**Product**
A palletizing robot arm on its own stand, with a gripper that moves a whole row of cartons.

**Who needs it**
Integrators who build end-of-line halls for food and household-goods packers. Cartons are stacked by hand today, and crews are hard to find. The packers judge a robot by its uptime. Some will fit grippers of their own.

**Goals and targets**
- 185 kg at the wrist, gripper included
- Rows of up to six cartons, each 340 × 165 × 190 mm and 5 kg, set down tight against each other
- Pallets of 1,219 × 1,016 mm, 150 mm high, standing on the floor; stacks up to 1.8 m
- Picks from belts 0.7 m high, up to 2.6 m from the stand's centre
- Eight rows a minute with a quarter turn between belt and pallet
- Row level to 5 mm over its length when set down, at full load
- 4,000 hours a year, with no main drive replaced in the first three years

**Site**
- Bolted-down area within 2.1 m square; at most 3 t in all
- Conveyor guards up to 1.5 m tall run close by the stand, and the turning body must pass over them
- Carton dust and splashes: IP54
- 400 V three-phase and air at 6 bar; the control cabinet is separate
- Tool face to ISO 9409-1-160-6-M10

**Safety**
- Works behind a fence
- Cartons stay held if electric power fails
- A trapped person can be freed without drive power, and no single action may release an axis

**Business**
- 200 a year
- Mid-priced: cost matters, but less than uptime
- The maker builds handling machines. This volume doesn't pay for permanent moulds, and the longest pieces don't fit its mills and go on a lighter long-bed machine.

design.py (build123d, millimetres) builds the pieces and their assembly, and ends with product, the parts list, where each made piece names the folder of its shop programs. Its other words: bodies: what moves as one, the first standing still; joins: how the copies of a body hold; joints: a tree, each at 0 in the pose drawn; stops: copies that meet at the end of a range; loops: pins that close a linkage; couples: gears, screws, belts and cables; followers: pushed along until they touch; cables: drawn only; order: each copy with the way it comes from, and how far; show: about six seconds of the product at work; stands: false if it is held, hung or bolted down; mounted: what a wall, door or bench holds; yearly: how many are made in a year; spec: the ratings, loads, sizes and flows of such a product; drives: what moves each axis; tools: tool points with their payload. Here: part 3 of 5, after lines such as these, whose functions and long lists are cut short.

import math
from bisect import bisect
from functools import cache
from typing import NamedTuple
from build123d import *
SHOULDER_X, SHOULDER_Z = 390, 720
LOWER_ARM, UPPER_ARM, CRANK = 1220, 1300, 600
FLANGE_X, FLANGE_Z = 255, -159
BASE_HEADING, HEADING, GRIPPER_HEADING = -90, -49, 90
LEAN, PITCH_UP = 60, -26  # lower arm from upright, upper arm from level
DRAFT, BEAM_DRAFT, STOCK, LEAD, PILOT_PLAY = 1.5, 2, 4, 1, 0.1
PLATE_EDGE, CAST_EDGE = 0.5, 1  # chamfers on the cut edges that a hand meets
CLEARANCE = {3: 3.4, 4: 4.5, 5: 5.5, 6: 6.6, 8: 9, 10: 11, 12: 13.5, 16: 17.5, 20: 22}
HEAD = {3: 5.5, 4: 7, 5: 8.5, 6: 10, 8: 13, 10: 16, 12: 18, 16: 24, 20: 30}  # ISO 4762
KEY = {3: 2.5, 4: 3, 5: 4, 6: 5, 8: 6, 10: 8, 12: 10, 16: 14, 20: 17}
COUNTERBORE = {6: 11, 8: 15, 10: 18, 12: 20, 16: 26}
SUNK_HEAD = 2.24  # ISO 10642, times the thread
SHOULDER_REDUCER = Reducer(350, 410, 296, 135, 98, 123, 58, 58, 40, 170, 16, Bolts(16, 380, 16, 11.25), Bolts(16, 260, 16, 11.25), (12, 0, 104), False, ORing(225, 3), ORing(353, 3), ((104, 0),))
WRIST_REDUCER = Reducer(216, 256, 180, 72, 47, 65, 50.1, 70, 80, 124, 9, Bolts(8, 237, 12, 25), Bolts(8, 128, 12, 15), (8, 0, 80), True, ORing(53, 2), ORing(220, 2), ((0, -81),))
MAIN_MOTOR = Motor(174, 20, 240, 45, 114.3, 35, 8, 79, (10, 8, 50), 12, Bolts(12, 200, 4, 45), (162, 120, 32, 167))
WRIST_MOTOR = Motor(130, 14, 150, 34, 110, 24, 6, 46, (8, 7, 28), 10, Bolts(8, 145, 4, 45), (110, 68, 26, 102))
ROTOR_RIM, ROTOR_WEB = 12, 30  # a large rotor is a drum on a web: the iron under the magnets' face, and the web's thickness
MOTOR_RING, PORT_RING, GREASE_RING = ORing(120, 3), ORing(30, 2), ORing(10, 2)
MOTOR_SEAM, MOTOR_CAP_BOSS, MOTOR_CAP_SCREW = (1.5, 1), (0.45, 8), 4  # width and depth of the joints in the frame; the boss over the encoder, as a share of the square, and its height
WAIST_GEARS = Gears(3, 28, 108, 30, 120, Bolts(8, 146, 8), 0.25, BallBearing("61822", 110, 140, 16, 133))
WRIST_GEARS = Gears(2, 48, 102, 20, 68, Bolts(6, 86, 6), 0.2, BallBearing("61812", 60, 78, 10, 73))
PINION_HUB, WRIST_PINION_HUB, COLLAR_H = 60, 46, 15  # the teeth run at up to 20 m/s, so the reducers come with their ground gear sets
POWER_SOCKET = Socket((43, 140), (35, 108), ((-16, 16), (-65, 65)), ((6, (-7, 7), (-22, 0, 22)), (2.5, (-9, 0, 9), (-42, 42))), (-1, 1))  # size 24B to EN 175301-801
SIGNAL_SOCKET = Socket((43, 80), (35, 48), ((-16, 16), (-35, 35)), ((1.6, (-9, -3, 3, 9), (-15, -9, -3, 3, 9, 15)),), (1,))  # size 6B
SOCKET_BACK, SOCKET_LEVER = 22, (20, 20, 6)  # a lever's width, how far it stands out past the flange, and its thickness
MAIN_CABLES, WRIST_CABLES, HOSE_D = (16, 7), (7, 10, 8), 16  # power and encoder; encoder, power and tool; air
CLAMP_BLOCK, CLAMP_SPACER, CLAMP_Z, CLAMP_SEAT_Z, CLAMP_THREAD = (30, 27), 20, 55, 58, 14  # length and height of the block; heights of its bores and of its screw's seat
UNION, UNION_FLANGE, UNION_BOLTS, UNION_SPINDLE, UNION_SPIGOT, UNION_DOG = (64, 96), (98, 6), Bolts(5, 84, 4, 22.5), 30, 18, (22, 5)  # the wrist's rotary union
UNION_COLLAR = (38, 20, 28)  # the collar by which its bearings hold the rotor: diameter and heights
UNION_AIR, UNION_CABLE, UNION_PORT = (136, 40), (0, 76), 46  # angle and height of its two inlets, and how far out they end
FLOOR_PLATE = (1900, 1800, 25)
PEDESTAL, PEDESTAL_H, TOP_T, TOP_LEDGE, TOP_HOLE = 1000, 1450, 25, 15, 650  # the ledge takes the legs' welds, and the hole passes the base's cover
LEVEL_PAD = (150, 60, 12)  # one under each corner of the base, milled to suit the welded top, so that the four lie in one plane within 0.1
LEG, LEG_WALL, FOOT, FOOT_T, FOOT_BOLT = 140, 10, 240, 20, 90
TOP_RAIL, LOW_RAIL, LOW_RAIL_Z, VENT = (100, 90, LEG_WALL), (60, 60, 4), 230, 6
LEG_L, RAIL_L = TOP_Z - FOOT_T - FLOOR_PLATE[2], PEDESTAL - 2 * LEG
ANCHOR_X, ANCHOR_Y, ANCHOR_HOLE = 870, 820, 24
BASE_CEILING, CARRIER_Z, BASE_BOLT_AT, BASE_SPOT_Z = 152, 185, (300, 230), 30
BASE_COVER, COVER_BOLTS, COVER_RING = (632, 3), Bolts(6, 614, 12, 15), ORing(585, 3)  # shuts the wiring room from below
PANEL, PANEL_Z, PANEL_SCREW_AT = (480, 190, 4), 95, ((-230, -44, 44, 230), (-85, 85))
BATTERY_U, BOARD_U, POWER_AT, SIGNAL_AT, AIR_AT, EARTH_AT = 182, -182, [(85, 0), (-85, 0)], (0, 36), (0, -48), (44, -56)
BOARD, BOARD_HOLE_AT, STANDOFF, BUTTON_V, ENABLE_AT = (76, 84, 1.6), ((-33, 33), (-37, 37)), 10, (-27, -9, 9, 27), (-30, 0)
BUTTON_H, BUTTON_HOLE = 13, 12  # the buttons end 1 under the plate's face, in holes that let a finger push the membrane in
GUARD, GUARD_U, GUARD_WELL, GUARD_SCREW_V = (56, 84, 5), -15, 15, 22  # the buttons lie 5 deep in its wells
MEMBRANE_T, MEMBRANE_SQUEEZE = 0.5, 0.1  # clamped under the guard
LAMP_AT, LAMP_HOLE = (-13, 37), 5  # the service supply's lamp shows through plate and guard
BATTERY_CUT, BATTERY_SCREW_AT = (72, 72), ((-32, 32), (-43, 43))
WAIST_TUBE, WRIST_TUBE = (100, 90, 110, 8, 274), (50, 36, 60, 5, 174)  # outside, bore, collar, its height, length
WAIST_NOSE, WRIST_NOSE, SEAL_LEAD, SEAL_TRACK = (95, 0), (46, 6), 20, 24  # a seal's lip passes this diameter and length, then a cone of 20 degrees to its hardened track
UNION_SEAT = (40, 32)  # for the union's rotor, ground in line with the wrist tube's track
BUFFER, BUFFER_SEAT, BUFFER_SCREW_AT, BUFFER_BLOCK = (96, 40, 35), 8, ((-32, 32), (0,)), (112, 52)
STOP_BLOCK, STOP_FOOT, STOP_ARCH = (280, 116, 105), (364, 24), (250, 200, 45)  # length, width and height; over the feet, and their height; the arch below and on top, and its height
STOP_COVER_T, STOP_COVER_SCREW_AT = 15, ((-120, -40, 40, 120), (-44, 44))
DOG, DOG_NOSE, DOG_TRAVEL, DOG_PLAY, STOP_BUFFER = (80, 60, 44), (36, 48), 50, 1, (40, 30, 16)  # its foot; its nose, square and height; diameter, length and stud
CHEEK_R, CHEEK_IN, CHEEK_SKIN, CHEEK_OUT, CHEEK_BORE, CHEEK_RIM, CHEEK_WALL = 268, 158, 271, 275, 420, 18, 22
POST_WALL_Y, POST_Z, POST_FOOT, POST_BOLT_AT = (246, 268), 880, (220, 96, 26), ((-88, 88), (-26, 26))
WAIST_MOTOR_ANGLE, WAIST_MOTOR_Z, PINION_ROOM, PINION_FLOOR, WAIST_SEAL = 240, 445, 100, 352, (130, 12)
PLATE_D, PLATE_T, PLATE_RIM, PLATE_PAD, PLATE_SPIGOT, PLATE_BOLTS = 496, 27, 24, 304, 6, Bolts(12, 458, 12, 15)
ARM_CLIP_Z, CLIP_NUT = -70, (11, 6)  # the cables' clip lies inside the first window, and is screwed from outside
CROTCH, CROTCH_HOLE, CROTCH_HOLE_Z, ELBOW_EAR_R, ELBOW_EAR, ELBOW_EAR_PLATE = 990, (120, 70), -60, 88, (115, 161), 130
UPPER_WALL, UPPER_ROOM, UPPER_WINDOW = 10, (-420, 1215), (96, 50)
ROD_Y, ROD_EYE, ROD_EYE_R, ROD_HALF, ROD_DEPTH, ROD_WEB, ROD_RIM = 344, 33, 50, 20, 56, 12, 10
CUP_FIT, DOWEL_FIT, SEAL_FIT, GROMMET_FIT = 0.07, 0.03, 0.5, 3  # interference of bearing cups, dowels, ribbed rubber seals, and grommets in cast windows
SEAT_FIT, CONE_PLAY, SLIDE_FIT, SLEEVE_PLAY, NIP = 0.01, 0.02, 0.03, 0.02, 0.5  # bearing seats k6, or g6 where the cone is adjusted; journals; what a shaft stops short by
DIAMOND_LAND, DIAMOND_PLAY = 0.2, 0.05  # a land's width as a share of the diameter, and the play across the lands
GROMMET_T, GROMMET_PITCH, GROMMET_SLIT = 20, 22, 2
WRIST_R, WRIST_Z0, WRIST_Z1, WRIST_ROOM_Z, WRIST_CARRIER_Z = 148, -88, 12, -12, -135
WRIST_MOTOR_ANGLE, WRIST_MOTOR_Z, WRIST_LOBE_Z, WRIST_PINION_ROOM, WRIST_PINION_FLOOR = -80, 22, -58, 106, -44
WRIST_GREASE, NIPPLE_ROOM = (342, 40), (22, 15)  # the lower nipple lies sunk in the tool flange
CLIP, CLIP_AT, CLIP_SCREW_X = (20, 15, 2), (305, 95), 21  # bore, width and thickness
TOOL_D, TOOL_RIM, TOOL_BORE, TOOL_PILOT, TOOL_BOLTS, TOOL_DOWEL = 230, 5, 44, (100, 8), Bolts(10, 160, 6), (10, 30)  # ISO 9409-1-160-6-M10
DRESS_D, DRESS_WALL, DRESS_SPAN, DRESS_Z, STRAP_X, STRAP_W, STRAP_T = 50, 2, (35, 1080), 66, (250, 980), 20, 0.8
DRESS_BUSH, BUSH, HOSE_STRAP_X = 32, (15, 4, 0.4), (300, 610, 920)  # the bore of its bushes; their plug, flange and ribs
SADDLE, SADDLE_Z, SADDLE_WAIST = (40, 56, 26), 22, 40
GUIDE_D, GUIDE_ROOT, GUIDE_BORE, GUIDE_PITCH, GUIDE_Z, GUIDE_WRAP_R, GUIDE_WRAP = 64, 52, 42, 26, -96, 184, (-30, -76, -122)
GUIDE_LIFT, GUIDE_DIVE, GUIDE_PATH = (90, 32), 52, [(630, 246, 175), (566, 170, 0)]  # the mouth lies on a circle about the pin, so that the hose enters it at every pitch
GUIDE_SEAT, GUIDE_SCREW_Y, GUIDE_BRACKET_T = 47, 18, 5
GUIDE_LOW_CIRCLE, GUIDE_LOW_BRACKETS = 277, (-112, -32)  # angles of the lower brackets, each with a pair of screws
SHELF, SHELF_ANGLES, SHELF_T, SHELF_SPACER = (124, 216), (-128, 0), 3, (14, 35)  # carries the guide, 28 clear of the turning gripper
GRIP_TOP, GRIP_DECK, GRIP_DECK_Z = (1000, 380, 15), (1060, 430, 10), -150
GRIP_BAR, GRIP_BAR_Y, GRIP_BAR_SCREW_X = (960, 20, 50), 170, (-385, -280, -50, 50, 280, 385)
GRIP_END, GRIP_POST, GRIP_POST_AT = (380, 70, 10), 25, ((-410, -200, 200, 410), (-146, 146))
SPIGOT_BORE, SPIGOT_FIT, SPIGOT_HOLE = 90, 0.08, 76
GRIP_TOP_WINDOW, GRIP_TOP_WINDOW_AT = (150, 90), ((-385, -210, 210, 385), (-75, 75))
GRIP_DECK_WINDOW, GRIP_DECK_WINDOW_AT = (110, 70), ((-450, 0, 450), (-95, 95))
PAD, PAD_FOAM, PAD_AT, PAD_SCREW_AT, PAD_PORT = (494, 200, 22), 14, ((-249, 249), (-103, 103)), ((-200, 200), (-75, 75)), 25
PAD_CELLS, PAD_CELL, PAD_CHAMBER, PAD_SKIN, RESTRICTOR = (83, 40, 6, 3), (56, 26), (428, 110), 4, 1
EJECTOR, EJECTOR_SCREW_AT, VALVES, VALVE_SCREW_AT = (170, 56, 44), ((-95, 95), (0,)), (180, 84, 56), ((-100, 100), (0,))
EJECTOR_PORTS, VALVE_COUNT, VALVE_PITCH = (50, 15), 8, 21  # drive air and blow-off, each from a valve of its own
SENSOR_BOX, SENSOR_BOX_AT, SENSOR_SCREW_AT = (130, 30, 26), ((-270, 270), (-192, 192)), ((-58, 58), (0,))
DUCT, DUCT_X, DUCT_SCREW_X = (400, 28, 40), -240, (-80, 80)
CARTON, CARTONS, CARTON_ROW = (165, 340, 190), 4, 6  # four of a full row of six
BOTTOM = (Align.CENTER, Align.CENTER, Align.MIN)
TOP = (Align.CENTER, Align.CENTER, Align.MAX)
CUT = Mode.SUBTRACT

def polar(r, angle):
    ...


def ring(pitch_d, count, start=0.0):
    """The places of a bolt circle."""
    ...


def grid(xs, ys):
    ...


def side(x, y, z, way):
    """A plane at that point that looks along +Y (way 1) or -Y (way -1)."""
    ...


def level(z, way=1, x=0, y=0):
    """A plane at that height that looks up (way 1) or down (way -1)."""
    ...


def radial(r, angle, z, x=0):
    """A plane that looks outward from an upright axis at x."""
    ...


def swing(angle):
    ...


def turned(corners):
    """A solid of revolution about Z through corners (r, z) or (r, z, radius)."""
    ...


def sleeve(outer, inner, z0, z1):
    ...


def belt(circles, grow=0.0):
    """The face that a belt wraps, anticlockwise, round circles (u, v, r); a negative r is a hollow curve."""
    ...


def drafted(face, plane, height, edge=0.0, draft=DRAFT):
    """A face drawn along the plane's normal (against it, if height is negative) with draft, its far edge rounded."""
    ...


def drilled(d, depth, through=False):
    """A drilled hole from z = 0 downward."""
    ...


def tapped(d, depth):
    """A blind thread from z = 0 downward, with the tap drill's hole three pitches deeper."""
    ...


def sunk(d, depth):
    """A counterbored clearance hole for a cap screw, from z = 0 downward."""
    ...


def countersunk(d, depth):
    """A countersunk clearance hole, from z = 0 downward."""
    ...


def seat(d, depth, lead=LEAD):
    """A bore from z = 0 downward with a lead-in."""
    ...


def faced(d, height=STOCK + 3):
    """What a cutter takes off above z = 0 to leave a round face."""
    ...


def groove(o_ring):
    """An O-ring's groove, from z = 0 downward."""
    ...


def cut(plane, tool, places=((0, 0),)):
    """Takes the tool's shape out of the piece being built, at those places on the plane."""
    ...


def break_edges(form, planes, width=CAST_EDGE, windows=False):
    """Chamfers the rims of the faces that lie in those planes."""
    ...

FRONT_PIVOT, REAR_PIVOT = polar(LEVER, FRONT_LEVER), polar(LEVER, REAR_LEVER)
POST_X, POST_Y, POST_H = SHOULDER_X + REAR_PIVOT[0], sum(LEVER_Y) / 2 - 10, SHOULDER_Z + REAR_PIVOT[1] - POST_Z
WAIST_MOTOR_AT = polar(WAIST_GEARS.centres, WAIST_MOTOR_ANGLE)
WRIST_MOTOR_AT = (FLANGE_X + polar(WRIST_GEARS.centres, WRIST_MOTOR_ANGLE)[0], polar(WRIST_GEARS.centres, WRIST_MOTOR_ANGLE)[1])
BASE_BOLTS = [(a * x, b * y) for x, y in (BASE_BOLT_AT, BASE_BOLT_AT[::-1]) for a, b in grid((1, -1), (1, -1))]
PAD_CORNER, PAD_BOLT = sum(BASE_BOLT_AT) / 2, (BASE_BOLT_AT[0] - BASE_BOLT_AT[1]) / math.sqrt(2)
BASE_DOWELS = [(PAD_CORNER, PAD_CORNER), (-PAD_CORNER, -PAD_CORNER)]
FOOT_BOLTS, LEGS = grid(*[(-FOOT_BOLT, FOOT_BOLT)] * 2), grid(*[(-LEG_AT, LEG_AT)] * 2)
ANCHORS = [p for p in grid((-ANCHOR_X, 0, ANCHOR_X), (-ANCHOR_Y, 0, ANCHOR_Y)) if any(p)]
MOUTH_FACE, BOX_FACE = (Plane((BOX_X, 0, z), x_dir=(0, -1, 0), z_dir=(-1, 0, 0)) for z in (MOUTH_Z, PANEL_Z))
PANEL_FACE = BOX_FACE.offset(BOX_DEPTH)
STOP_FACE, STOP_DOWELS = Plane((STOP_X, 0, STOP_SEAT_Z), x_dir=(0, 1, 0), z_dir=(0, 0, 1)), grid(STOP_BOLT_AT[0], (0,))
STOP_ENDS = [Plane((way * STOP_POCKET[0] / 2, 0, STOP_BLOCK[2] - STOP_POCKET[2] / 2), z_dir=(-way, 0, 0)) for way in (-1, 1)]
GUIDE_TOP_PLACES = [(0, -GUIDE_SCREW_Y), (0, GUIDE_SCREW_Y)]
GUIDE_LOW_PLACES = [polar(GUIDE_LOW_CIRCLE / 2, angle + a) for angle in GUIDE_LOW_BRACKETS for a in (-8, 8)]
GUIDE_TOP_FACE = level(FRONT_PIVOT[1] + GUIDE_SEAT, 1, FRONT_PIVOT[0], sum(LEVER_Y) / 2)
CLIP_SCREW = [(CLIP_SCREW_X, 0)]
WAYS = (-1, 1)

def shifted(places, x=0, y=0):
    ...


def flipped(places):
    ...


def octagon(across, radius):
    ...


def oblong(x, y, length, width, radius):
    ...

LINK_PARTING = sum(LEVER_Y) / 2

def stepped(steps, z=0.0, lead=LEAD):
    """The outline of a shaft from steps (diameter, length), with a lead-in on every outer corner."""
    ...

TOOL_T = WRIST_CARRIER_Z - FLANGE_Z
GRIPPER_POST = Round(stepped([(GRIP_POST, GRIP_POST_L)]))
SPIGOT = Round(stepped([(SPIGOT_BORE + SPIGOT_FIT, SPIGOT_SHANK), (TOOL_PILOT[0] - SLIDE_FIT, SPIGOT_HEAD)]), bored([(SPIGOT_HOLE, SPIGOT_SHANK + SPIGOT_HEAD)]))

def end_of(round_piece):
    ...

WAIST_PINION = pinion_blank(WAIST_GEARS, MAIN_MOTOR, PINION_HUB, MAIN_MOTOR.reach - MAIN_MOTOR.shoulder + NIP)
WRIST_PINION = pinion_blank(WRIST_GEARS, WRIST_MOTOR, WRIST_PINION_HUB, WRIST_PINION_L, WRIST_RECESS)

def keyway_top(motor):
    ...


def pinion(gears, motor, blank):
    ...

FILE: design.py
def make_waist_pinion():
    return pinion(WAIST_GEARS, MAIN_MOTOR, WAIST_PINION)


def make_wrist_pinion():
    return pinion(WRIST_GEARS, WRIST_MOTOR, WRIST_PINION)


# ---------------------------------------------------------------- Flat pieces; holes are (diameter, places), cut-outs are faces
class Plate(NamedTuple):
    length: float
    width: float
    thickness: float
    corner: float
    holes: list
    windows: list = []


def slot(x, y, length, width):
    return oblong(x, y, length, width, width / 2 - 5)


def around(centres, places):
    return [(x + u, y + v) for x, y in centres for u, v in places]


def in_pedestal(places):
    """Places on the base, as they lie on the pedestal."""
    return [tuple(round(c, 6) for c in Vector(*p).rotate(Axis.Z, BASE_HEADING))[:2] for p in places]


PADS, GRIP_POSTS = grid(*PAD_AT), grid(*GRIP_POST_AT)
BAR_SCREWS, END_SCREWS = grid(GRIP_BAR_SCREW_X, (-GRIP_BAR_Y, GRIP_BAR_Y)), grid((-GRIP_BAR_Y, GRIP_BAR_Y), (-2, 24))
TOOL_DOWEL_AT, VALVES_AT = polar(TOOL_BOLTS.circle / 2, TOOL_DOWEL[1]), (-290, 0)
SOCKETS = [*((at, POWER_SOCKET) for at in POWER_AT), (SIGNAL_AT, SIGNAL_SOCKET)]
PANEL_SCREWS = [p for at, socket in SOCKETS for p in around([at], grid(*socket.screw_at))] + around([(BATTERY_U, 0)], grid(*BATTERY_SCREW_AT))
BUTTON_AT, GUARD_SCREW_AT = [*grid((0,), BUTTON_V), ENABLE_AT], ((GUARD_U,), (-GUARD_SCREW_V, GUARD_SCREW_V))
GUARD_Z = PANEL[2] + MEMBRANE_T - MEMBRANE_SQUEEZE
MEMBRANE = Plate(*GUARD[:2], MEMBRANE_T, 6, [(CLEARANCE[4], grid((0,), GUARD_SCREW_AT[1]))])
BOARD_HOLES, BUTTONS, GUARD_SCREWS = (shifted(places, BOARD_U) for places in (grid(*BOARD_HOLE_AT), BUTTON_AT, grid(*GUARD_SCREW_AT)))
DECK_M6 = around(PADS, grid(*EJECTOR_SCREW_AT)) + around([VALVES_AT], grid(*VALVE_SCREW_AT))
DECK_M4 = around(grid(*SENSOR_BOX_AT), grid(*SENSOR_SCREW_AT))

FLOOR = Plate(*FLOOR_PLATE, 20, [(ANCHOR_HOLE, ANCHORS), (20, around(LEGS, FOOT_BOLTS))])
FOOT_PLATE = Plate(FOOT, FOOT, FOOT_T, 12, [(CLEARANCE[20], FOOT_BOLTS)])

TOP_PLATE = Plate(*[PEDESTAL + 2 * TOP_LEDGE] * 2, TOP_T, 12, [(TOP_HOLE, [(0, 0)]), (20, in_pedestal(BASE_BOLTS)), (16 - DOWEL_FIT, in_pedestal(BASE_DOWELS))])
LEVEL_PAD_PLATE = Plate(*LEVEL_PAD, 10, [(CLEARANCE[20], grid((-PAD_BOLT, PAD_BOLT), (0,))), (CLEARANCE[16], [(0, 0)])])
STOP_COVER = Plate(*STOP_BLOCK[:2], STOP_COVER_T, 6, [(CLEARANCE[8], grid(*STOP_COVER_SCREW_AT))], [oblong(0, 0, DOG_NOSE[0] + 2 * DOG_TRAVEL + 30, DOG_NOSE[0] + 2 * DOG_PLAY, 4)])
CONNECTOR_PLATE = Plate(*PANEL, 10, [(CLEARANCE[6], grid(*PANEL_SCREW_AT)), (4, PANEL_SCREWS + GUARD_SCREWS), (4.2, BOARD_HOLES), (BUTTON_HOLE, BUTTONS), (6, [EARTH_AT]), (16.5, [AIR_AT]),
                                    (LAMP_HOLE, shifted([LAMP_AT], BOARD_U, 0))],
                        [*(oblong(*at, *socket.cut_out, 2) for at, socket in SOCKETS), oblong(BATTERY_U, 0, *BATTERY_CUT, 3)])
GRIPPER_TOP = Plate(*GRIP_TOP, 10, [(SPIGOT_BORE, [(0, 0)]), (NIPPLE_ROOM[0], WRIST_REDUCER.ports), (CLEARANCE[10], TOOL_BOLTS.places + GRIP_POSTS), (CLEARANCE[8], BAR_SCREWS)],
                    [slot(*p, *GRIP_TOP_WINDOW) for p in grid(*GRIP_TOP_WINDOW_AT)])
GRIPPER_DECK = Plate(*GRIP_DECK, 50, [(PAD_PORT, PADS), (CLEARANCE[10], GRIP_POSTS), (CLEARANCE[8], around(PADS, grid(*PAD_SCREW_AT))), (6, DECK_M6), (4, DECK_M4)],
                     [slot(*p, *GRIP_DECK_WINDOW) for p in grid(*GRIP_DECK_WINDOW_AT)])
GRIPPER_END = Plate(*GRIP_END, 6, [(CLEARANCE[8], END_SCREWS)], [slot(0, 0, 180, 30)])


def flat(plate):
    with BuildPart() as piece:
        with BuildSketch():
            RectangleRounded(plate.length, plate.width, plate.corner)
            for d, places in plate.holes:
                with Locations(*places):
                    Circle(d / 2, mode=CUT)
            for face in plate.windows:
                add(face, mode=CUT)
        extrude(amount=plate.thickness)
    return piece.part


def deburred(plate, windows=False, underside=True):
    """A flat piece with the edges of its outline broken, and those of its windows where they lie open."""
    with BuildPart() as piece:
        add(flat(plate))
        break_edges(piece, [level(plate.thickness), *[level(0, -1)] * underside], PLATE_EDGE, windows)
    return piece.part


def make_floor_plate():
    return deburred(FLOOR, underside=False)


def make_foot():
    return flat(FOOT_PLATE)


def make_top_plate():
    return deburred(TOP_PLATE)


def make_level_pad():
    return flat(LEVEL_PAD_PLATE)


def make_base_cover():
    with BuildPart() as cover:
        with BuildSketch():
            Circle(BASE_COVER[0] / 2)
            with Locations(*COVER_BOLTS.places):
                Circle(CLEARANCE[COVER_BOLTS.d] / 2, mode=CUT)
        extrude(amount=BASE_COVER[1])
    return cover.part


def make_stop_cover():
    with BuildPart() as cover:
        add(flat(STOP_COVER))
        cut(level(STOP_COVER_T), countersunk(8, STOP_COVER_T), grid(*STOP_COVER_SCREW_AT))
    return cover.part


def make_guide_shelf():
    """Lies under the cable guide where that runs level; its origin is on the flange's axis."""
    (inner, outer), (start, end) = SHELF, SHELF_ANGLES
    with BuildPart() as shelf:
        with BuildSketch() as outline:
            with BuildLine():
                rims = [CenterArc((0, 0), r, start, end - start) for r in (inner, outer)]
                for t in (0, 1):
                    Line(rims[0] @ t, rims[1] @ t)
            make_face()
            fillet(outline.vertices(), 10)
            with Locations(*GUIDE_LOW_PLACES):
                Circle(CLEARANCE[6] / 2, mode=CUT)
        extrude(amount=SHELF_T)
        break_edges(shelf, [level(SHELF_T), level(0, -1)], PLATE_EDGE)
    return shelf.part


def make_button_guard():
    """Keeps a palm off the brake buttons, and a finger in its own well; its origin is the board's"""
    with BuildPart() as guard:
        with BuildSketch():
            with Locations((GUARD_U, 0)):
                RectangleRounded(*GUARD[:2], 6)
            with Locations(*BUTTON_AT):
                Circle(GUARD_WELL / 2, mode=CUT)
            with Locations(LAMP_AT):
                Circle(LAMP_HOLE / 2, mode=CUT)
            with Locations(*grid(*GUARD_SCREW_AT)):
                Circle(CLEARANCE[4] / 2, mode=CUT)
        extrude(amount=GUARD[2])
    return guard.part


def make_button_membrane():
    """Clear sheet that shuts the holes of buttons and lamp against dust and splashes; the buttons are pressed through it"""
    return flat(MEMBRANE)


def make_connector_plate():
    return deburred(CONNECTOR_PLATE)


def make_gripper_top():
    with BuildPart() as top:
        add(deburred(GRIPPER_TOP, windows=True))
        cut(level(GRIP_TOP[2]), countersunk(8, GRIP_TOP[2]), BAR_SCREWS)
        cut(level(GRIP_TOP[2]), countersunk(10, GRIP_TOP[2]), GRIP_POSTS)
        cut(level(GRIP_TOP[2]), seat(SPIGOT_BORE, GRIP_TOP[2]))
        cut(level(GRIP_TOP[2]), seat(TOOL_DOWEL[0] - DOWEL_FIT, GRIP_TOP[2], LEAD / 2), [TOOL_DOWEL_AT])
    return top.part


def make_gripper_end():
    return deburred(GRIPPER_END, windows=True)


def make_gripper_deck():
    with BuildPart() as deck:
        add(deburred(GRIPPER_DECK, windows=True))
        cut(level(0, -1), countersunk(10, GRIP_DECK[2]), GRIP_POSTS)
    return deck.part


def make_brake_board():
    """Brake release board: four buttons that open one brake each from a 24 V service supply, while a fifth is held"""
    return flat(Plate(*BOARD, 2, [(3.2, grid(*BOARD_HOLE_AT))]))


def gripping_grommet(opening):
    """Grips the wrist's three cables in an opening of the casting; each goes in through its slit"""
    with BuildPart() as grommet:
        with BuildSketch():
            SlotOverall(*(size + GROMMET_FIT for size in opening))
            for k, d in enumerate(WRIST_CABLES, -1):
                with Locations((k * GROMMET_PITCH, 0)):
                    Circle(d / 2, mode=CUT)
                    Rectangle(GROMMET_SLIT, opening[1], align=(Align.CENTER, Align.MIN), mode=CUT)
        extrude(amount=GROMMET_T)
    return grommet.part


def make_arm_grommet():
    return gripping_grommet(UPPER_WINDOW)


def make_elbow_grommet():
    return gripping_grommet(CROTCH_HOLE)


# ---------------------------------------------------------------- Sawn pieces
def vent_face(height):
    return side(0, -height / 2, 60, -1)


def box_tube(width, height, wall, length):
    with BuildPart() as tube:
        with BuildSketch():
            RectangleRounded(width, height, 2 * wall)
            RectangleRounded(width - 2 * wall, height - 2 * wall, wall, mode=CUT)
        extrude(amount=length)
        cut(vent_face(height), drilled(VENT, wall + 1, True))  # vent for welding
    return tube.part


def make_leg():
    return box_tube(LEG, LEG, LEG_WALL, LEG_L)


def make_top_rail():
    return box_tube(*TOP_RAIL, RAIL_L)


def make_low_rail():
    return box_tube(*LOW_RAIL, RAIL_L)


def make_dress_tube():
    with BuildPart() as tube:
        with BuildSketch():
            Circle(DRESS_D / 2)
            Circle(DRESS_D / 2 - DRESS_WALL, mode=CUT)
        extrude(amount=DRESS_SPAN[1] - DRESS_SPAN[0])
    return tube.part


END_Z = -GRIP_TOP[2] - GRIP_END[1] / 2
BAR_END_HOLES = [END_Z + v + GRIP_TOP[2] + GRIP_BAR[2] for _, v in END_SCREWS[:2]]
DUCT_SCREWS = [(DUCT_X + x, GRIP_BAR[2] / 2) for x in DUCT_SCREW_X]


def make_gripper_bar():
    length, width, height = GRIP_BAR
    with BuildPart() as bar:
        Box(length, width, height, align=BOTTOM)
        cut(level(height), tapped(8, 18), grid(GRIP_BAR_SCREW_X, (0,)))
        for way in WAYS:
            for z in BAR_END_HOLES:
                cut(Plane((way * length / 2, 0, z), z_dir=(way, 0, 0)), tapped(8, 18))
        for x, z in DUCT_SCREWS:
            cut(side(x, width / 2, z, 1), drilled(5, width, True))
    return bar.part


def make_gripper_post():
    with BuildPart() as post:
        add(GRIPPER_POST.solid)
        for face in (level(0, -1), end_of(GRIPPER_POST)):
            cut(face, tapped(10, 28))
    return post.part


def make_gripper_spigot():
    with BuildPart() as spigot:
        add(SPIGOT.solid)
    return spigot.part


def make_saddle():
    """The block between the upper rod and the dress tube; the strap lies in its waist."""
    length, width, height = SADDLE
    with BuildPart() as saddle:
        with Locations((0, 0, SADDLE_Z)):
            Box(length, width, height, align=BOTTOM)
            Box(length, 2 * ROD_HALF + 0.6, ROD_DEPTH / 2 - SADDLE_Z, align=BOTTOM, mode=CUT)
            with GridLocations(0, SADDLE_WAIST + width, 1, 2):
                Box(STRAP_W + 0.6, width, height, align=BOTTOM, mode=CUT)
        with Locations(Location((0, 0, DRESS_Z), (0, 90, 0))):
            Cylinder(DRESS_D / 2, length, mode=CUT)
    return saddle.part


# ---------------------------------------------------------------- Bought: fasteners, bearings and seals
def with_socket(solid, d, top, key=None):
    with BuildPart() as screw:
        add(solid)
        with BuildSketch(level(top)):
            RegularPolygon((key or KEY[d]) / 2, 6, major_radius=False)
        extrude(amount=-0.55 * d, mode=CUT)
    return screw.part


@cache
def make_cap_screw(d, length):
    head = HEAD[d] / 2
    return with_socket(turned([(0, -length), (d / 2 - 0.4, -length), (d / 2, 0.4 - length), (d / 2, 0), (head, 0), (head, 0.9 * d), (head - 0.1 * d, d), (0, d)]), d, d)


@cache
def make_sunk_screw(d, length):
    head = SUNK_HEAD * d / 2
    return with_socket(turned([(0, -length), (d / 2 - 0.4, -length), (d / 2, 0.4 - length), (d / 2, d / 2 - head), (head, 0), (0, 0)]), d, 0, round(2 * d / 3))


@cache
def make_dowel(d, length):
    return turned([(0, 0), *stepped([(d, length)], lead=d / 10), (0, length)])


@cache
def make_diamond_pin(d, length, shank):
    """A round shank that is pressed in, and above it a head that is relieved to two lands, which look along Y."""
    r, land, tip = (d - DIAMOND_PLAY) / 2, DIAMOND_LAND * d / 2, 0.4 * d
    with BuildPart() as pin:
        add(turned([(0, 0), *stepped([(d, shank), (2 * r, length - shank)], lead=d / 10), (0, length)]))
        with BuildSketch(level(shank)):
            Circle(d)
            Polygon((tip, 0), (land, r), (-land, r), (-tip, 0), (-land, -r), (land, -r), align=None, mode=CUT)
        extrude(amount=length, mode=CUT)
    return pin.part


def hex_head(across, height, above, below):
    with BuildPart() as piece:
        with BuildSketch():
            RegularPolygon(across / 2, 6, major_radius=False)
        extrude(amount=height)
        for outline in filter(None, (above, below)):
            add(turned(outline))
    return piece.part


def make_earth_stud():
    return turned([(0, 0), (3, 0), (3, 14.4), (2.4, 15), (0, 15)])


def make_earth_nut():
    with BuildPart() as nut:
        add(hex_head(10, 5.2, [(0, 5.2), (4.7, 5.2), (4, 7), (0, 7)], None))
        cut(level(7), drilled(6, 7, True))
    return nut.part


def make_grease_nipple():
    return hex_head(12, 5, [(0, 5), (3, 5), (2.2, 9), (3.3, 11), (2, 14), (0, 14)], [(0, 0), (0, -8), (5, -8), (5, 0)])


def make_anchor():
    """A bonded floor anchor with its nut and washer; the 170 of its rod that lie in the concrete are left out"""
    return hex_head(30, 19, [(0, 0), (18.5, 0), (18.5, 3), (10, 3), (10, 27), (9, 28), (0, 28)], [(0, 0), (0, -FLOOR_PLATE[2]), (10, -FLOOR_PLATE[2]), (10, 0)])


def raceway(bearing):
    mean = (bearing.bore + bearing.outer) / 4
    return mean + 0.12 * (bearing.outer - bearing.bore) / 2, mean + 0.38 * (bearing.outer - bearing.bore) / 2


@cache
def make_cup(bearing):
    """The outer ring; z = 0 is its back, which lies on the shoulder of its seat."""
    small, large = raceway(bearing)
    return turned([(small, 0), (bearing.outer / 2, 0), (bearing.outer / 2, 0.8 * bearing.width), (large, 0.8 * bearing.width)])


@cache
def make_cone(bearing):
    """The inner ring with its rollers and cage."""
    small, large = raceway(bearing)
    width, rib = bearing.width, bearing.journal / 2 + 1
    return turned([(bearing.bore / 2, 0), (bearing.bore / 2 + 3, 0), (bearing.bore / 2 + 3, 0.1 * width), (small + (large - small) / 8 - 0.05, 0.1 * width),
                   (large - 0.05, 0.8 * width), (min(rib, large - 1), 0.9 * width), (min(rib, large - 1), width), (bearing.bore / 2, width)])


@cache
def make_ball_ring(bearing, outer):
    """The outer ring of a ball bearing, or the inner one with its balls and cage as a plain band"""
    bore, rim, width = bearing.bore / 2, bearing.outer / 2, bearing.width
    inner_land, outer_land, track = (bore + (rim - bore) * share for share in (0.3, 0.7, 0.8))
    if outer:
        return turned([(rim, 0), (rim, width), (outer_land, width), (outer_land, 0.75 * width), (track, 0.75 * width), (track, 0.25 * width), (outer_land, 0.25 * width), (outer_land, 0)])
    low, high = 0.25 * width + 0.03, 0.75 * width - 0.03
    return turned([(bore, 0), (inner_land, 0), (inner_land, low), (track - 0.03, low), (track - 0.03, high), (inner_land, high), (inner_land, width), (bore, width)])


@cache
def make_lip_seal(shaft, outer, width):
    """Drawn free, over its bore and under its shaft; z = 0 is its closed face, which looks outward."""
    lip, rim = (shaft - SEAL_FIT) / 2, (outer + SEAL_FIT) / 2
    return turned([(lip + 1.5, 0), (rim, 0), (rim, -width), (rim - 1.5, -width), (rim - 1.5, -1.5), (lip + 2.5, -1.5), (lip + 1.5, 1 - width), (lip, 1 - width), (lip, 2.5 - width)])


@cache
def make_end_cover(outer, width):
    rim = (outer + SEAL_FIT) / 2
    return turned([(0, 0), (rim, 0), (rim, -width), (rim - 1.5, -width), (rim - 1.5, -1.5), (0, -1.5)])


@cache
def make_o_ring(o_ring):
    with BuildPart() as seal:
        Torus((o_ring.bore + o_ring.cord) / 2, o_ring.cord / 2)
    return seal.part


def make_shim(bore, outer):
    return sleeve(outer - 0.1, bore, 0, NIP)


def make_buffer():
    """A polyurethane block, bonded to a steel back."""
    with BuildPart() as buffer:
        Box(*BUFFER, align=BOTTOM)
        fillet(buffer.edges().filter_by(Axis.Z) + buffer.faces().sort_by(Axis.Z)[-1].edges(), 4)
        cut(level(BUFFER[2]), drilled(COUNTERBORE[10], BUFFER[2] - BUFFER_SEAT, True) + drilled(CLEARANCE[10], BUFFER[2], True), grid(*BUFFER_SCREW_AT))
    return buffer.part


def make_stop_buffer():
    """A round polyurethane buffer, bonded to a steel back with a stud."""
    d, length, stud = STOP_BUFFER
    return turned([(0, -stud), (4.4, -stud), (5, 0.6 - stud), (5, 0), (d / 2, 0), (d / 2, length, 4), (0, length)])


# ---------------------------------------------------------------- Bought: cycloidal reducers; teeth and rollers are left out
def reducer_layers(unit):
    """Heights: top of the output flange, the two discs, and the hold flange."""
    return [round(f * unit.length) for f in (0.36, 0.52, 0.68, 0.93)]


def main_race(unit):
    return unit.carrier / 2 + round(0.04 * unit.body)


@cache
def make_reducer_case(unit, closed=False):
    output, _, hold, top = reducer_layers(unit)
    start, pins, race = round(0.075 * unit.length) + 2, unit.carrier / 2 + 3, main_race(unit)
    with BuildPart() as case:
        add(turned([(unit.carrier / 2 + 0.1, start), (unit.body / 2, start), (unit.body / 2, unit.flange_from), (unit.flange / 2, unit.flange_from), (unit.flange / 2, unit.flange_to),
                    (unit.body / 2, unit.flange_to), (unit.body / 2, unit.length), (race, unit.length), (race, hold), (pins, hold), (pins, output), (race, output),
                    (race, output / 2), (unit.carrier / 2 + 0.1, output / 2)]))
        d, thick = unit.case_bolts.d, unit.flange_to - unit.flange_from
        cut(level(unit.flange_from, -1), sunk(d, thick) if unit.sunk else drilled(CLEARANCE[d], thick, True), flipped(unit.case_bolts.places))
        if unit.case_ring:
            cut(level(unit.flange_to), groove(unit.case_ring))
        if closed:
            lid = top + unit.spur + 3
            add(turned([(0, lid), (race, lid), (race, unit.length), (race + 3, unit.length), (race + 3, lid + 3), (0, lid + 3)]))
            cut(level(lid + 3), drilled(40, 3, True), ring(unit.carrier - 40, 8))  # the grease passes this guard over the spur gears
    return case.part


@cache
def make_main_bearing(unit):
    """One of the two angular contact bearings that carry the joint."""
    inner, outer, width = unit.carrier / 2 + 0.05, main_race(unit), reducer_layers(unit)[0] / 2
    return turned([(inner, 0), (outer, 0), (outer, width), (inner + (outer - inner) * 0.7, width), (inner + (outer - inner) * 0.7, width - 2),
                   (inner + (outer - inner) * 0.3, width - 2), (inner + (outer - inner) * 0.3, width), (inner, width)])


def crank_sizes(unit):
    """Diameters of a crankshaft's journals, of its eccentrics, and of the carrier's posts."""
    room = unit.carrier / 2 - unit.crank_circle / 2
    return round(0.6 * room), round(1.1 * room), round(1.1 * room)


@cache
def make_reducer_carrier(unit):
    output, _, hold, top = reducer_layers(unit)
    journal, _, post = crank_sizes(unit)
    with BuildPart() as carrier:
        add([sleeve(unit.carrier, unit.throat, 0, output - 12), sleeve(unit.carrier, unit.bore, output - 12, output), sleeve(unit.carrier, unit.bore, hold, top)])
        with Locations((0, 0, output)), PolarLocations(unit.crank_circle / 2, 3, 30):
            Cylinder(post / 2, hold - output, align=BOTTOM)
        cut(level(top), drilled(journal, top - output + 3, True), ring(unit.crank_circle, 3, 90))
        cut(level(output), drilled(8, output, True), unit.ports)
        d = unit.carrier_bolts.d
        cut(level(0, -1), drilled(d, 2 * d + 2, True), flipped(unit.carrier_bolts.places))
        cut(level(0, -1), drilled(unit.dowel[0], 18, True), flipped([unit.dowel[1:]]))
        cut(level(0, -1), groove(unit.face_ring))
        if math.hypot(*unit.ports[0]) > unit.face_ring.bore / 2:
            cut(level(0, -1), groove(GREASE_RING), flipped(unit.ports))
    return carrier.part


@cache
def make_cycloid_disc(unit):
    output, middle, hold, _ = reducer_layers(unit)
    _, eccentric, post = crank_sizes(unit)
    with BuildPart() as disc:
        with BuildSketch():
            Circle(unit.carrier / 2 + 2.5)
            Circle(unit.bore / 2 + 2, mode=CUT)
            with PolarLocations(unit.carrier / 2 + 3, 40):
                Circle(unit.carrier / 70, mode=CUT)
            with PolarLocations(unit.crank_circle / 2, 3, 90):
                Circle(eccentric / 2, mode=CUT)
            with PolarLocations(unit.crank_circle / 2, 3, 30):
                Circle(post / 2 + 2.5, mode=CUT)
        extrude(amount=min(middle - output, hold - middle) - 1)
    return disc.part


@cache
def make_crankshaft(unit):
    output, _, hold, top = reducer_layers(unit)
    journal, eccentric, _ = (d / 2 for d in crank_sizes(unit))
    spur = (unit.crank_circle - unit.sun) / 2 - 0.5
    return turned([(0, output - 3), (journal, output - 3), (journal, output), (eccentric, output), (eccentric, hold), (journal, hold), (journal, top + 2),
                   (spur, top + 2), (spur, top + unit.spur), (0, top + unit.spur)])


def make_centre_shaft(unit, gears, collar_z, bearing_z, tube):
    """The hollow input of a reducer, with the collar that takes the centre gear, and above it the seat of its second bearing."""
    output, _, hold, top = reducer_layers(unit)
    journal, bore, collar = unit.bore / 2 - 0.05, tube[0] / 2 + 2, gears.bolts.circle / 2 + gears.bolts.d + 2
    spigot, seat_r, end = gears.bore / 2 - 0.02, (gears.bearing.bore + SEAT_FIT) / 2, bearing_z + gears.bearing.width
    with BuildPart() as shaft:
        add(turned([(bore, output - 10), (journal, output - 10), (journal, output + 0.05), (journal + 1.5, output + 0.05), (journal + 1.5, hold - 0.05), (journal, hold - 0.05),
                    (journal, top + 0.05), (unit.sun / 2, top + 0.05), (unit.sun / 2, collar_z - COLLAR_H),
                    (collar, collar_z - COLLAR_H), (collar, collar_z), (spigot, collar_z), (spigot, bearing_z), (seat_r, bearing_z), (seat_r, end - LEAD), (seat_r - LEAD, end), (bore, end)]))
        cut(level(collar_z), drilled(gears.bolts.d, COLLAR_H, True), gears.bolts.places)
    return shaft.part


INPUT_FROM, INPUT_SHAFT_END = MAIN_MOTOR.shoulder - PLATE_T, MAIN_MOTOR.reach - PLATE_T
INPUT_TO = reducer_layers(SHOULDER_REDUCER)[3] + SHOULDER_REDUCER.spur + 2
INPUT_SCREW_Z = INPUT_TO - 14


def make_input_gear():
    """The shoulder reducer's input gear, which is keyed to the motor's shaft."""
    unit, motor = SHOULDER_REDUCER, MAIN_MOTOR
    with BuildPart() as gear:
        add(turned([(motor.shaft / 2, INPUT_FROM), (unit.bore / 2 - 2, INPUT_FROM), (unit.bore / 2 - 2, INPUT_SHAFT_END + 10), (unit.sun / 2, INPUT_SHAFT_END + 20), (unit.sun / 2, INPUT_TO),
                    (COUNTERBORE[12] / 2, INPUT_TO), (COUNTERBORE[12] / 2, INPUT_SCREW_Z), (CLEARANCE[12] / 2, INPUT_SCREW_Z), (CLEARANCE[12] / 2, INPUT_SHAFT_END + 1),
                    (motor.shaft / 2, INPUT_SHAFT_END + 1)]))
        with Locations((0, 0, INPUT_FROM)):
            Box(keyway_top(motor), motor.key[0], INPUT_SHAFT_END - INPUT_FROM, align=(Align.MIN, Align.CENTER, Align.MIN), mode=CUT)
    return gear.part


# ---------------------------------------------------------------- Bought: servo motors; windings are left out
def motor_layout(motor):
    """Radii of the brake's room and of the bearings, and heights of rear wall and brake."""
    return round(0.42 * motor.square), round(0.22 * motor.square), round(0.73 * motor.length), round(0.81 * motor.length)


def power_socket(motor):
    """Where the power plug's cable leaves, and which way."""
    return (0, -motor.square / 2 - 22, motor.length - 72), (0, 0, -1)


def encoder_socket(motor):
    return (0, -0.4 * motor.square - 26, motor.length + motor.cap / 2), (0, -1, 0)


@cache
def make_motor_frame(motor):
    room, bearing, wall, brake = motor_layout(motor)
    half, corner, stator = motor.square / 2, motor.bolts.circle / 2 + motor.bolts.d + 1, motor.iron[0] / 2
    with BuildPart() as frame:
        with BuildSketch():
            Rectangle(motor.square, motor.square)
            Circle(corner, mode=Mode.INTERSECT)
        extrude(amount=motor.length)
        with BuildSketch(level(motor.flange)):
            with PolarLocations(motor.bolts.circle / 2 + 8, 4, 45):
                RectangleRounded(HEAD[motor.bolts.d] + 20, 60, 6)
        extrude(amount=motor.length, mode=CUT)
        for z in (motor.flange + 6, wall):
            with BuildSketch(level(z)):
                Rectangle(motor.square + 2, motor.square + 2)
                Rectangle(motor.square - 2 * MOTOR_SEAM[1], motor.square - 2 * MOTOR_SEAM[1], mode=CUT)
            extrude(amount=MOTOR_SEAM[0], mode=CUT)
        Cylinder(motor.pilot / 2, 5, align=TOP)
        add(turned([(0, -5), (motor.shaft / 2 + 5.1, -5), (motor.shaft / 2 + 5.1, 2), (bearing, 2), (bearing, motor.flange), (stator, motor.flange), (stator, wall), (bearing, wall),
                    (bearing, brake), (room, brake), (room, motor.length), (0, motor.length)]), mode=CUT)
        cut(level(motor.flange), drilled(CLEARANCE[motor.bolts.d], motor.flange, True), motor.bolts.places)
        cut(level(0, -1), groove(MOTOR_RING))
        with Locations((0, -half, motor.length - 30)):
            Box(44, 40, 44, align=(Align.CENTER, Align.MAX, Align.CENTER))
        with Locations(power_socket(motor)[0]):
            Cylinder(15, 22, align=BOTTOM)
    return frame.part


@cache
def make_motor_stator(motor):
    room, rotor, (z0, z1) = motor.iron[0] / 2, motor.iron[1] / 2, motor.iron[2:]
    return turned([(rotor + 0.8, z0), (rotor + 4, z0), (rotor + 4, z0 - 10), (room - 8, z0 - 10), (room - 8, z0), (room, z0), (room, z1), (room - 8, z1), (room - 8, z1 + 6),
                   (rotor + 4, z1 + 6), (rotor + 4, z1), (rotor + 0.8, z1)])


@cache
def make_motor_rotor(motor):
    magnets, (z0, z1), wall = motor.iron[1] / 2, motor.iron[2:], motor_layout(motor)[2]
    r, seat_r = motor.shaft / 2 - 0.005, motor.shaft / 2 + 5
    width, height, length = motor.key
    with BuildPart() as rotor:
        add(turned([(0, -motor.reach), (r, -motor.reach), (r, -motor.shoulder), (seat_r, -motor.shoulder), (seat_r, motor.flange), (seat_r + 4, motor.flange), (seat_r + 4, z0), (magnets, z0),
                    (magnets, z1), (seat_r + 4, z1), (seat_r + 4, wall), (seat_r, wall), (seat_r, motor.length - 6), (6, motor.length - 6), (6, motor.length + 16), (0, motor.length + 16)]))
        if magnets - ROTOR_RIM > seat_r + 10:
            depth = (z1 - z0 - ROTOR_WEB) / 2
            add([sleeve(2 * (magnets - ROTOR_RIM), 2 * (seat_r + 4), z, z + depth) for z in (z0, z1 - depth)], mode=CUT)
        with BuildSketch(Plane.YZ.offset(motor.shaft / 2 + 3 - height)):
            with Locations((0, 5 - motor.reach + length / 2)):
                SlotOverall(length, width - 0.02, rotation=90)
        extrude(amount=height)
        cut(level(-motor.reach, -1), drilled(motor.end_screw, 28, True))
    return rotor.part


@cache
def make_motor_bearing(motor):
    _, bearing, wall, brake = motor_layout(motor)
    return sleeve(2 * bearing, motor.shaft + 10.06, 0, min(motor.flange - 2, brake - wall))


@cache
def make_motor_brake(motor):
    room, _, _, brake = motor_layout(motor)
    inner, top = motor.shaft / 2 + 5.5, motor.length - 8
    return turned([(inner, brake), (room, brake), (room, top - 12), (room - 10, top - 12), (room - 10, top - 6), (room, top - 6), (room, top), (inner, top)])


@cache
def make_motor_encoder(motor):
    room = motor_layout(motor)[0]
    z = motor.length
    return turned([(6.1, z - 4), (room, z - 4), (room, z), (0.3 * motor.square, z), (0.3 * motor.square, z + motor.cap - 10), (0, z + motor.cap - 10), (0, z + 17), (6.1, z + 17)])


@cache
def make_motor_cap(motor):
    across, top, (share, boss_h) = 0.9 * motor.square, motor.length + motor.cap, MOTOR_CAP_BOSS
    with BuildPart() as cap:
        add(drafted(octagon(across, 10), level(motor.length), motor.cap, 7, 8))
        add(drafted(octagon(share * motor.square, 8), level(top), boss_h, 3, 15))
        with Locations(*((x, y, top) for x, y in ring(0.64 * motor.square, 4, 45))):
            add(make_cap_screw(MOTOR_CAP_SCREW, 2))
        add(drafted(octagon(across - 8, 8), level(motor.length), motor.cap - 4, 4, 8), mode=CUT)
        with Locations(Plane(encoder_socket(motor)[0], z_dir=(0, 1, 0))):
            Cylinder(11, 25, align=BOTTOM)
    return cap.part


# ---------------------------------------------------------------- Bought: connectors, dress pack and vacuum parts
def flanged(flange, body, above, below, screws, hole):
    """A housing with a flange on z = 0, a body above it and one that passes through the panel."""
    with BuildPart() as unit:
        with BuildSketch():
            RectangleRounded(*flange[:2], 4)
            with Locations(*screws):
                Circle(hole / 2, mode=CUT)
        extrude(amount=flange[2])
        with BuildSketch(level(-below)):
            RectangleRounded(*body, 5)
        extrude(amount=above + below)
    return unit.part


def make_panel_socket(sizes):
    length, width = sizes.cut_out
    with BuildPart() as socket:
        add(flanged((*sizes.flange, 4), (length - 1, width - 1), 28, SOCKET_BACK, grid(*sizes.screw_at), CLEARANCE[4]))
        for way in sizes.levers:  # each locking lever is a plain tongue
            reach = sizes.flange[1] / 2 + SOCKET_LEVER[1] - width / 2 + 2
            with Locations((0, way * (width / 2 - 2 + reach / 2), 28)):
                Box(SOCKET_LEVER[0], reach, SOCKET_LEVER[2], align=TOP)
        with Locations((0, 0, 12)):
            Box(length - 7, width - 7, 20, align=BOTTOM, mode=CUT)
            for d, *places in sizes.contacts:
                with Locations(*grid(*places)):
                    Cylinder(d / 2, 10, align=BOTTOM)
    return socket.part


def make_battery_box():
    with BuildPart() as box:
        add(flanged((80, 96, 4), (71, 71), 12, 68, grid(*BATTERY_SCREW_AT), CLEARANCE[4]))
        with Locations((0, 0, -64)), GridLocations(34.6, 34.6, 2, 2):
            Cylinder(17.1, 70, align=BOTTOM, mode=CUT)
        with Locations((0, 0, -64)), GridLocations(34.6, 34.6, 2, 2):
            Cylinder(16.5, 61.5, align=BOTTOM)
    return box.part


def make_air_inlet():
    with BuildPart() as union:
        add(hex_head(22, 6, [(0, 6), (9, 6), (9, 22), (0, 22)], [(0, 0), (0, -26), (8, -26), (8, 0)]))
        Cylinder(4, 60, mode=CUT)
    return union.part


def make_inlet_nut():
    with BuildPart() as nut:
        add(hex_head(24, 8, None, None))
        cut(level(8), drilled(16, 8, True))
    return nut.part


def make_standoff():
    with BuildPart() as standoff:
        Cylinder(2.1, STANDOFF + PANEL[2], align=BOTTOM)
        Cylinder(1.5, STANDOFF + PANEL[2], align=BOTTOM, mode=CUT)
    return standoff.part


@cache
def make_line_clamp(clamp):
    length, height = CLAMP_BLOCK
    with BuildPart() as block:
        Cylinder(CLAMP_SPACER / 2, CLAMP_Z - height / 2, align=BOTTOM)
        with BuildSketch(Plane.YZ):
            with Locations((0, CLAMP_Z)):
                RectangleRounded(clamp.width, height, 3)
            for y, d in clamp.bores:
                with Locations((y, CLAMP_Z)):
                    Circle(d / 2, mode=CUT)
        extrude(amount=length / 2, both=True)
        cut(level(CLAMP_SEAT_Z), faced(COUNTERBORE[8], height) + drilled(CLEARANCE[8], CLAMP_SEAT_Z, True))
    return block.part


def make_union_stator():
    """A rotary union for one air passage, with a slip ring above it; z = 0 is its flange's face. Seals, bearings and brushes are left out"""
    (d, height), (flange, t), room, spindle = UNION, UNION_FLANGE, WRIST_TUBE[0] / 2 + 2, UNION_SPINDLE / 2 + 0.05
    with BuildPart() as stator:
        add(turned([(room, 0), (flange / 2, 0), (flange / 2, t), (d / 2, t), (d / 2, height, 3), (0, height), (0, height - 14), (spindle, height - 14), (spindle, 14), (room, 14)]))
        add(sleeve(UNION_COLLAR[0] + 0.1, UNION_SPINDLE, UNION_COLLAR[1] - 0.05, UNION_COLLAR[2] + 0.05), mode=CUT)
        for (angle, z), port in ((UNION_AIR, HOSE_D + 6), (UNION_CABLE, WRIST_CABLES[2] + 8)):
            with Locations(radial(UNION_PORT, angle, z)):
                Cylinder(port / 2, UNION_PORT - spindle - 5, align=TOP)
        cut(radial(UNION_PORT, *UNION_AIR), drilled(10, UNION_PORT, True))
        cut(level(t), drilled(CLEARANCE[UNION_BOLTS.d], t, True), UNION_BOLTS.places)
    return stator.part


def make_union_rotor():
    """Its spigot sits in the wrist tube, and its two dogs in the tube's slot."""
    spigot, spindle, top, (width, depth) = (UNION_SEAT[0] - PILOT_PLAY) / 2, UNION_SPINDLE / 2, UNION[1] - 14.05, UNION_DOG
    with BuildPart() as rotor:
        add(turned([(0, -UNION_SPIGOT), (spigot - LEAD, -UNION_SPIGOT), (spigot, LEAD - UNION_SPIGOT), (spigot, 13), (spindle, 13), (spindle, top), (0, top)]))
        add(sleeve(UNION_COLLAR[0], UNION_SPINDLE - 2, *UNION_COLLAR[1:]))
        with BuildSketch(level(13)):
            Circle(WRIST_NOSE[0] / 2)
            Rectangle(WRIST_TUBE[2], width - 0.2, mode=Mode.INTERSECT)
        extrude(amount=-depth)
        cut(level(-UNION_SPIGOT, -1), drilled(10, UNION_SPIGOT + UNION_AIR[1] + 5))
    return rotor.part

def make_edge_bush(outside, inside, bore):
    """Guards the lines from the edge of a tube with those diameters; z = 0 is the tube's end."""
    (plug, flange, rib), inner = BUSH, inside / 2
    ribs = [corner for z in (-plug, -plug / 2) for corner in ((inner - LEAD, z), (inner + rib, z + 3), (inner + rib, z + 5), (inner - LEAD, z + 5))]
    return turned([(bore / 2, -plug), *ribs, (inner - LEAD, 0), (outside / 2, 0), (outside / 2, flange, 2), (bore / 2, flange, 3)])


def make_cable_clip():
    """A cushioned P-clip; its loop lies along Y."""
    bore, width, t = CLIP
    with BuildPart() as clip:
        with BuildSketch(Plane.XZ):
            Rectangle(CLIP_SCREW_X + 8, t, align=(Align.MIN, Align.MIN))
            with Locations((0, bore / 2 + t)):
                Circle(bore / 2 + t)
                Circle(bore / 2, mode=CUT)
        extrude(amount=width / 2, both=True)
        cut(level(t), drilled(CLEARANCE[6], t, True), CLIP_SCREW)
    return clip.part


def make_arm_clip():
    """The same clip with a captive nut."""
    with BuildPart() as clip:
        add(make_cable_clip())
        add(sleeve(CLIP_NUT[0], 6, CLIP[2], CLIP[2] + CLIP_NUT[1]).moved(Pos(*CLIP_SCREW[0])))
    return clip.part


def make_strap():
    """A worm-drive band round the upper rod and the dress tube."""
    wrap = [(ROD_HALF - 4, 4.5 - ROD_DEPTH / 2, 4.5), (0, DRESS_Z, DRESS_D / 2), (4 - ROD_HALF, 4.5 - ROD_DEPTH / 2, 4.5)]
    with BuildPart() as strap:
        with BuildSketch(Plane.YZ):
            add(belt(wrap, STRAP_T))
            with Locations((0, DRESS_Z + DRESS_D / 2 + 4)):
                RectangleRounded(26, 9, 3)
            add(belt(wrap), mode=CUT)
        extrude(amount=STRAP_W / 2, both=True)
    return strap.part


HOSE_Y = (ROD_WEB + HOSE_D) / 2


def make_hose_strap():
    """Holds the air hose in the outer groove of the lower rod"""
    y, z = ROD_HALF - 4, ROD_DEPTH / 2 - 4.5
    wrap = [(y, -z, 4.5), (HOSE_Y, 0, HOSE_D / 2), (y, z, 4.5), (-y, z, 4.5), (-y, -z, 4.5)]
    with BuildPart() as strap:
        with BuildSketch(Plane.YZ):
            add(belt(wrap, STRAP_T))
            with Locations((0, ROD_DEPTH / 2 + 3)):
                RectangleRounded(14, 6, 2)
            add(belt(wrap), mode=CUT)
        extrude(amount=STRAP_W / 4, both=True)
    return strap.part


GUIDE_START = Vector(FRONT_PIVOT[0] + polar(*GUIDE_LIFT)[0], LINK_PARTING, FRONT_PIVOT[1] + polar(*GUIDE_LIFT)[1])


@cache
def guide_path():
    ahead, down = polar(1, -GUIDE_DIVE)
    with BuildLine() as path:
        arc = TangentArc(GUIDE_START, GUIDE_PATH[0], tangent=(ahead, 0, down))
        for point in GUIDE_PATH[1:]:
            arc = TangentArc(arc @ 1, point, tangent=arc % 1)
        wrap = [Vector(*shifted([polar(GUIDE_WRAP_R, a)], FLANGE_X)[0], GUIDE_Z) for a in GUIDE_WRAP]
        last = ThreePointArc(*wrap)
        Spline(arc @ 1, wrap[0], tangents=(arc % 1, last % 0))
    return path.wire()


@cache
def make_guide():
    """The ribbed cable guide round the wrist. It ends on the wrist, not on the gripper, since the rotary union takes up the flange's two turns"""
    path = guide_path()
    count = round(path.length / GUIDE_PITCH)
    planes = [Plane(path @ (k / count), z_dir=path % (k / count)) for k in range(count + 1)]
    with BuildPart() as guide:
        with BuildSketch(planes[0]):
            Circle(GUIDE_ROOT / 2)
            Circle(GUIDE_BORE / 2, mode=CUT)
        sweep(path=path)
        add([sleeve(GUIDE_D, GUIDE_ROOT - 4, -7, 7).moved(p.location) for p in planes])
        with BuildSketch(GUIDE_TOP_FACE):
            with Locations((32, 0)):
                RectangleRounded(92, GUIDE_D + 4, 4)
            with Locations(*GUIDE_TOP_PLACES):
                Circle(CLEARANCE[6] / 2, mode=CUT)
        extrude(amount=GUIDE_BRACKET_T)
        cut(planes[0].offset(12), drilled(GUIDE_BORE - 1, 60, True))
        with BuildSketch(level(WRIST_Z0, -1, FLANGE_X)):
            for angle in GUIDE_LOW_BRACKETS:
                with PolarLocations(GUIDE_LOW_CIRCLE / 2 + 2, 1, -angle):
                    RectangleRounded(40, 60, 6)
            Circle(WRIST_REDUCER.flange / 2 + 1, mode=CUT)
            with Locations(*flipped(GUIDE_LOW_PLACES)):
                Circle(CLEARANCE[6] / 2, mode=CUT)
        extrude(amount=GUIDE_BRACKET_T)
    return guide.part


def make_pad_body():
    """The vacuum chamber of an area gripper, with a flow restrictor over each cell; z = 0 is its top."""
    length, width, height = PAD
    with BuildPart() as body:
        with BuildSketch():
            RectangleRounded(length, width, 48)
        extrude(amount=-height)
        with Locations((0, 0, -height / 2)):
            Box(*PAD_CHAMBER, height - 2 * PAD_SKIN, mode=CUT)
        cut(level(0), drilled(PAD_PORT, 5, True))
        cut(level(0), groove(PORT_RING))
        cut(level(0), drilled(8, 16, True), grid(*PAD_SCREW_AT))
        with Locations((0, 0, -height)), GridLocations(*PAD_CELLS):
            Cylinder(2, PAD_SKIN - RESTRICTOR, align=BOTTOM, mode=CUT)
            Cylinder(RESTRICTOR / 2, PAD_SKIN + 1, align=BOTTOM, mode=CUT)
    return body.part


def make_pad_foam():
    with BuildPart() as foam:
        with BuildSketch(level(-PAD[2])):
            RectangleRounded(*PAD[:2], 48)
            with GridLocations(*PAD_CELLS):
                SlotOverall(*PAD_CELL, mode=CUT)
        extrude(amount=-PAD_FOAM)
    return foam.part


def make_ejector():
    length, width, height = EJECTOR
    with BuildPart() as ejector:
        add(flanged((length + 40, width, 6), (length, width), height, 0, grid(*EJECTOR_SCREW_AT), CLEARANCE[6]))
        cut(level(0, -1), drilled(PAD_PORT, 24, True))
        cut(level(0, -1), groove(PORT_RING))
        with Locations((-40, 0, height)):
            Cylinder(19, 22, align=BOTTOM)
        with Locations(*((x, 0, height) for x in EJECTOR_PORTS)):
            Cylinder(8, 12, align=BOTTOM)
    return ejector.part


def make_valve_island():
    length, width, height = VALVES
    with BuildPart() as island:
        add(flanged((length + 40, width, 6), (length, width), height - 24, 0, grid(*VALVE_SCREW_AT), CLEARANCE[6]))
        with Locations((0, 0, height - 24)), GridLocations(VALVE_PITCH, 0, VALVE_COUNT, 1):
            Box(18, width - 8, 24, align=BOTTOM)
    return island.part


def make_sensor_box():
    length, width, height = SENSOR_BOX
    with BuildPart() as box:
        add(flanged((length, width, 6), (length - 28, width), height - 8, 0, grid(*SENSOR_SCREW_AT), CLEARANCE[4]))
        with Locations((0, 0, height - 8)), GridLocations(24, 0, 4, 1):
            Cylinder(7.5, 22, align=BOTTOM)
    return box.part


def make_duct():
    """A slotted wiring duct; z = 0 is its back."""
    length, depth, height = DUCT
    with BuildPart() as duct:
        Box(length, height, depth, align=BOTTOM)
        with Locations((0, 0, 2)):
            Box(length, height - 4, depth, align=BOTTOM, mode=CUT)
        with Locations((0, 0, 8)), GridLocations(25, 0, 15, 1):
            Box(9, height, depth, align=BOTTOM, mode=CUT)
        cut(level(2), drilled(CLEARANCE[5], 2, True), grid(DUCT_SCREW_X, (0,)))
    return duct.part


def make_carton():
    with BuildPart() as carton:
        Box(*CARTON, align=TOP)
        chamfer(carton.edges(), 3)
    return carton.part


# ---------------------------------------------------------------- Where each link stands
AT_BASE, AT_TURRET = (Pos(0, 0, PEDESTAL_H) * Rot(0, 0, a) for a in (BASE_HEADING, HEADING))
AT_SHOULDER = AT_TURRET * Pos(SHOULDER_X, 0, SHOULDER_Z)
AT_LOWER, AT_CRANK = AT_SHOULDER * swing(90 - LEAN), AT_SHOULDER * swing(180 + PITCH_UP)
AT_LINK = AT_LOWER * Pos(LOWER_ARM, 0, 0) * swing(LEAN - 90)
AT_UPPER = AT_LINK * swing(PITCH_UP)
AT_WRIST = AT_UPPER * Pos(UPPER_ARM, 0, 0) * swing(-PITCH_UP)
AT_REAR_ROD = AT_CRANK * Pos(CRANK, 0, 0) * swing(-90 - LEAN - PITCH_UP)
AT_PINS = [frame * Pos(x, 0, z) for frame, (x, z) in ((AT_SHOULDER, REAR_PIVOT), (AT_LINK, REAR_PIVOT), (AT_LINK, FRONT_PIVOT), (AT_WRIST, FRONT_PIVOT))]
AT_FORKS = [AT_CRANK * Pos(CRANK, 0, 0), AT_UPPER * Pos(-CRANK, 0, 0)]
AT_ELBOW = AT_LOWER * Pos(LOWER_ARM, 0, 0)
AT_LOWER_ROD, AT_UPPER_ROD = AT_PINS[0] * Pos(0, ROD_Y, 0) * swing(90 - LEAN), AT_PINS[2] * Pos(0, ROD_Y, 0) * swing(PITCH_UP)
AT_TOOL = AT_WRIST * Pos(FLANGE_X, 0, FLANGE_Z) * Rot(0, 0, GRIPPER_HEADING - HEADING)
AT_DECK = AT_TOOL * Pos(0, 0, GRIP_DECK_Z)
AT_BOX, AT_PANEL, AT_STOP = (AT_BASE * plane.location for plane in (BOX_FACE, PANEL_FACE, STOP_FACE))
AT_STOP_BUFFERS = [AT_STOP * plane.location for plane in STOP_ENDS]
AT_LEVEL_PADS = [AT_BASE * Rot(0, 0, 90 * k) * Pos(PAD_CORNER, PAD_CORNER, -LEVEL_PAD[2]) * Rot(0, 0, -45) for k in range(4)]
AT_POST = AT_TURRET * Pos(POST_X, 0, POST_Z)
OVER = level(0, -1).location


def along(frame, y, way):
    return frame * side(0, y, 0, way).location


AT_PLATES = [along(AT_SHOULDER, way * CHEEK_OUT, way) * Rot(0, 0, 90 + 90 * way) for way in WAYS]
AT_CARRIERS = [AT_BASE * Pos(0, 0, CARRIER_Z), *(p * OVER for p in AT_PLATES), AT_TOOL * Pos(0, 0, TOOL_T)]
AT_CASES = [AT_TURRET * Pos(0, 0, CARRIER_Z), along(AT_LOWER, -CHEEK_OUT, 1), along(AT_CRANK, CHEEK_OUT, -1), AT_WRIST * Pos(FLANGE_X, 0, WRIST_CARRIER_Z)]
AT_MOTORS = [AT_TURRET * Pos(*WAIST_MOTOR_AT, WAIST_MOTOR_Z) * Rot(0, 0, -90), *(p * Pos(0, 0, PLATE_T) for p in AT_PLATES), AT_WRIST * Pos(*WRIST_MOTOR_AT, WRIST_MOTOR_Z) * Rot(0, 0, 90)]
AT_WHEELS = [AT_CASES[0] * Rot(0, 0, WAIST_MOTOR_ANGLE), AT_CASES[3] * Rot(0, 0, WRIST_MOTOR_ANGLE)]
AT_ROTORS = [AT_MOTORS[0] * Rot(0, 0, WAIST_MOTOR_ANGLE + 270 + 180 / WAIST_GEARS.pinion), *AT_MOTORS[1:3], AT_MOTORS[3] * Rot(0, 0, WRIST_MOTOR_ANGLE + 90 + 180 / WRIST_GEARS.pinion)]
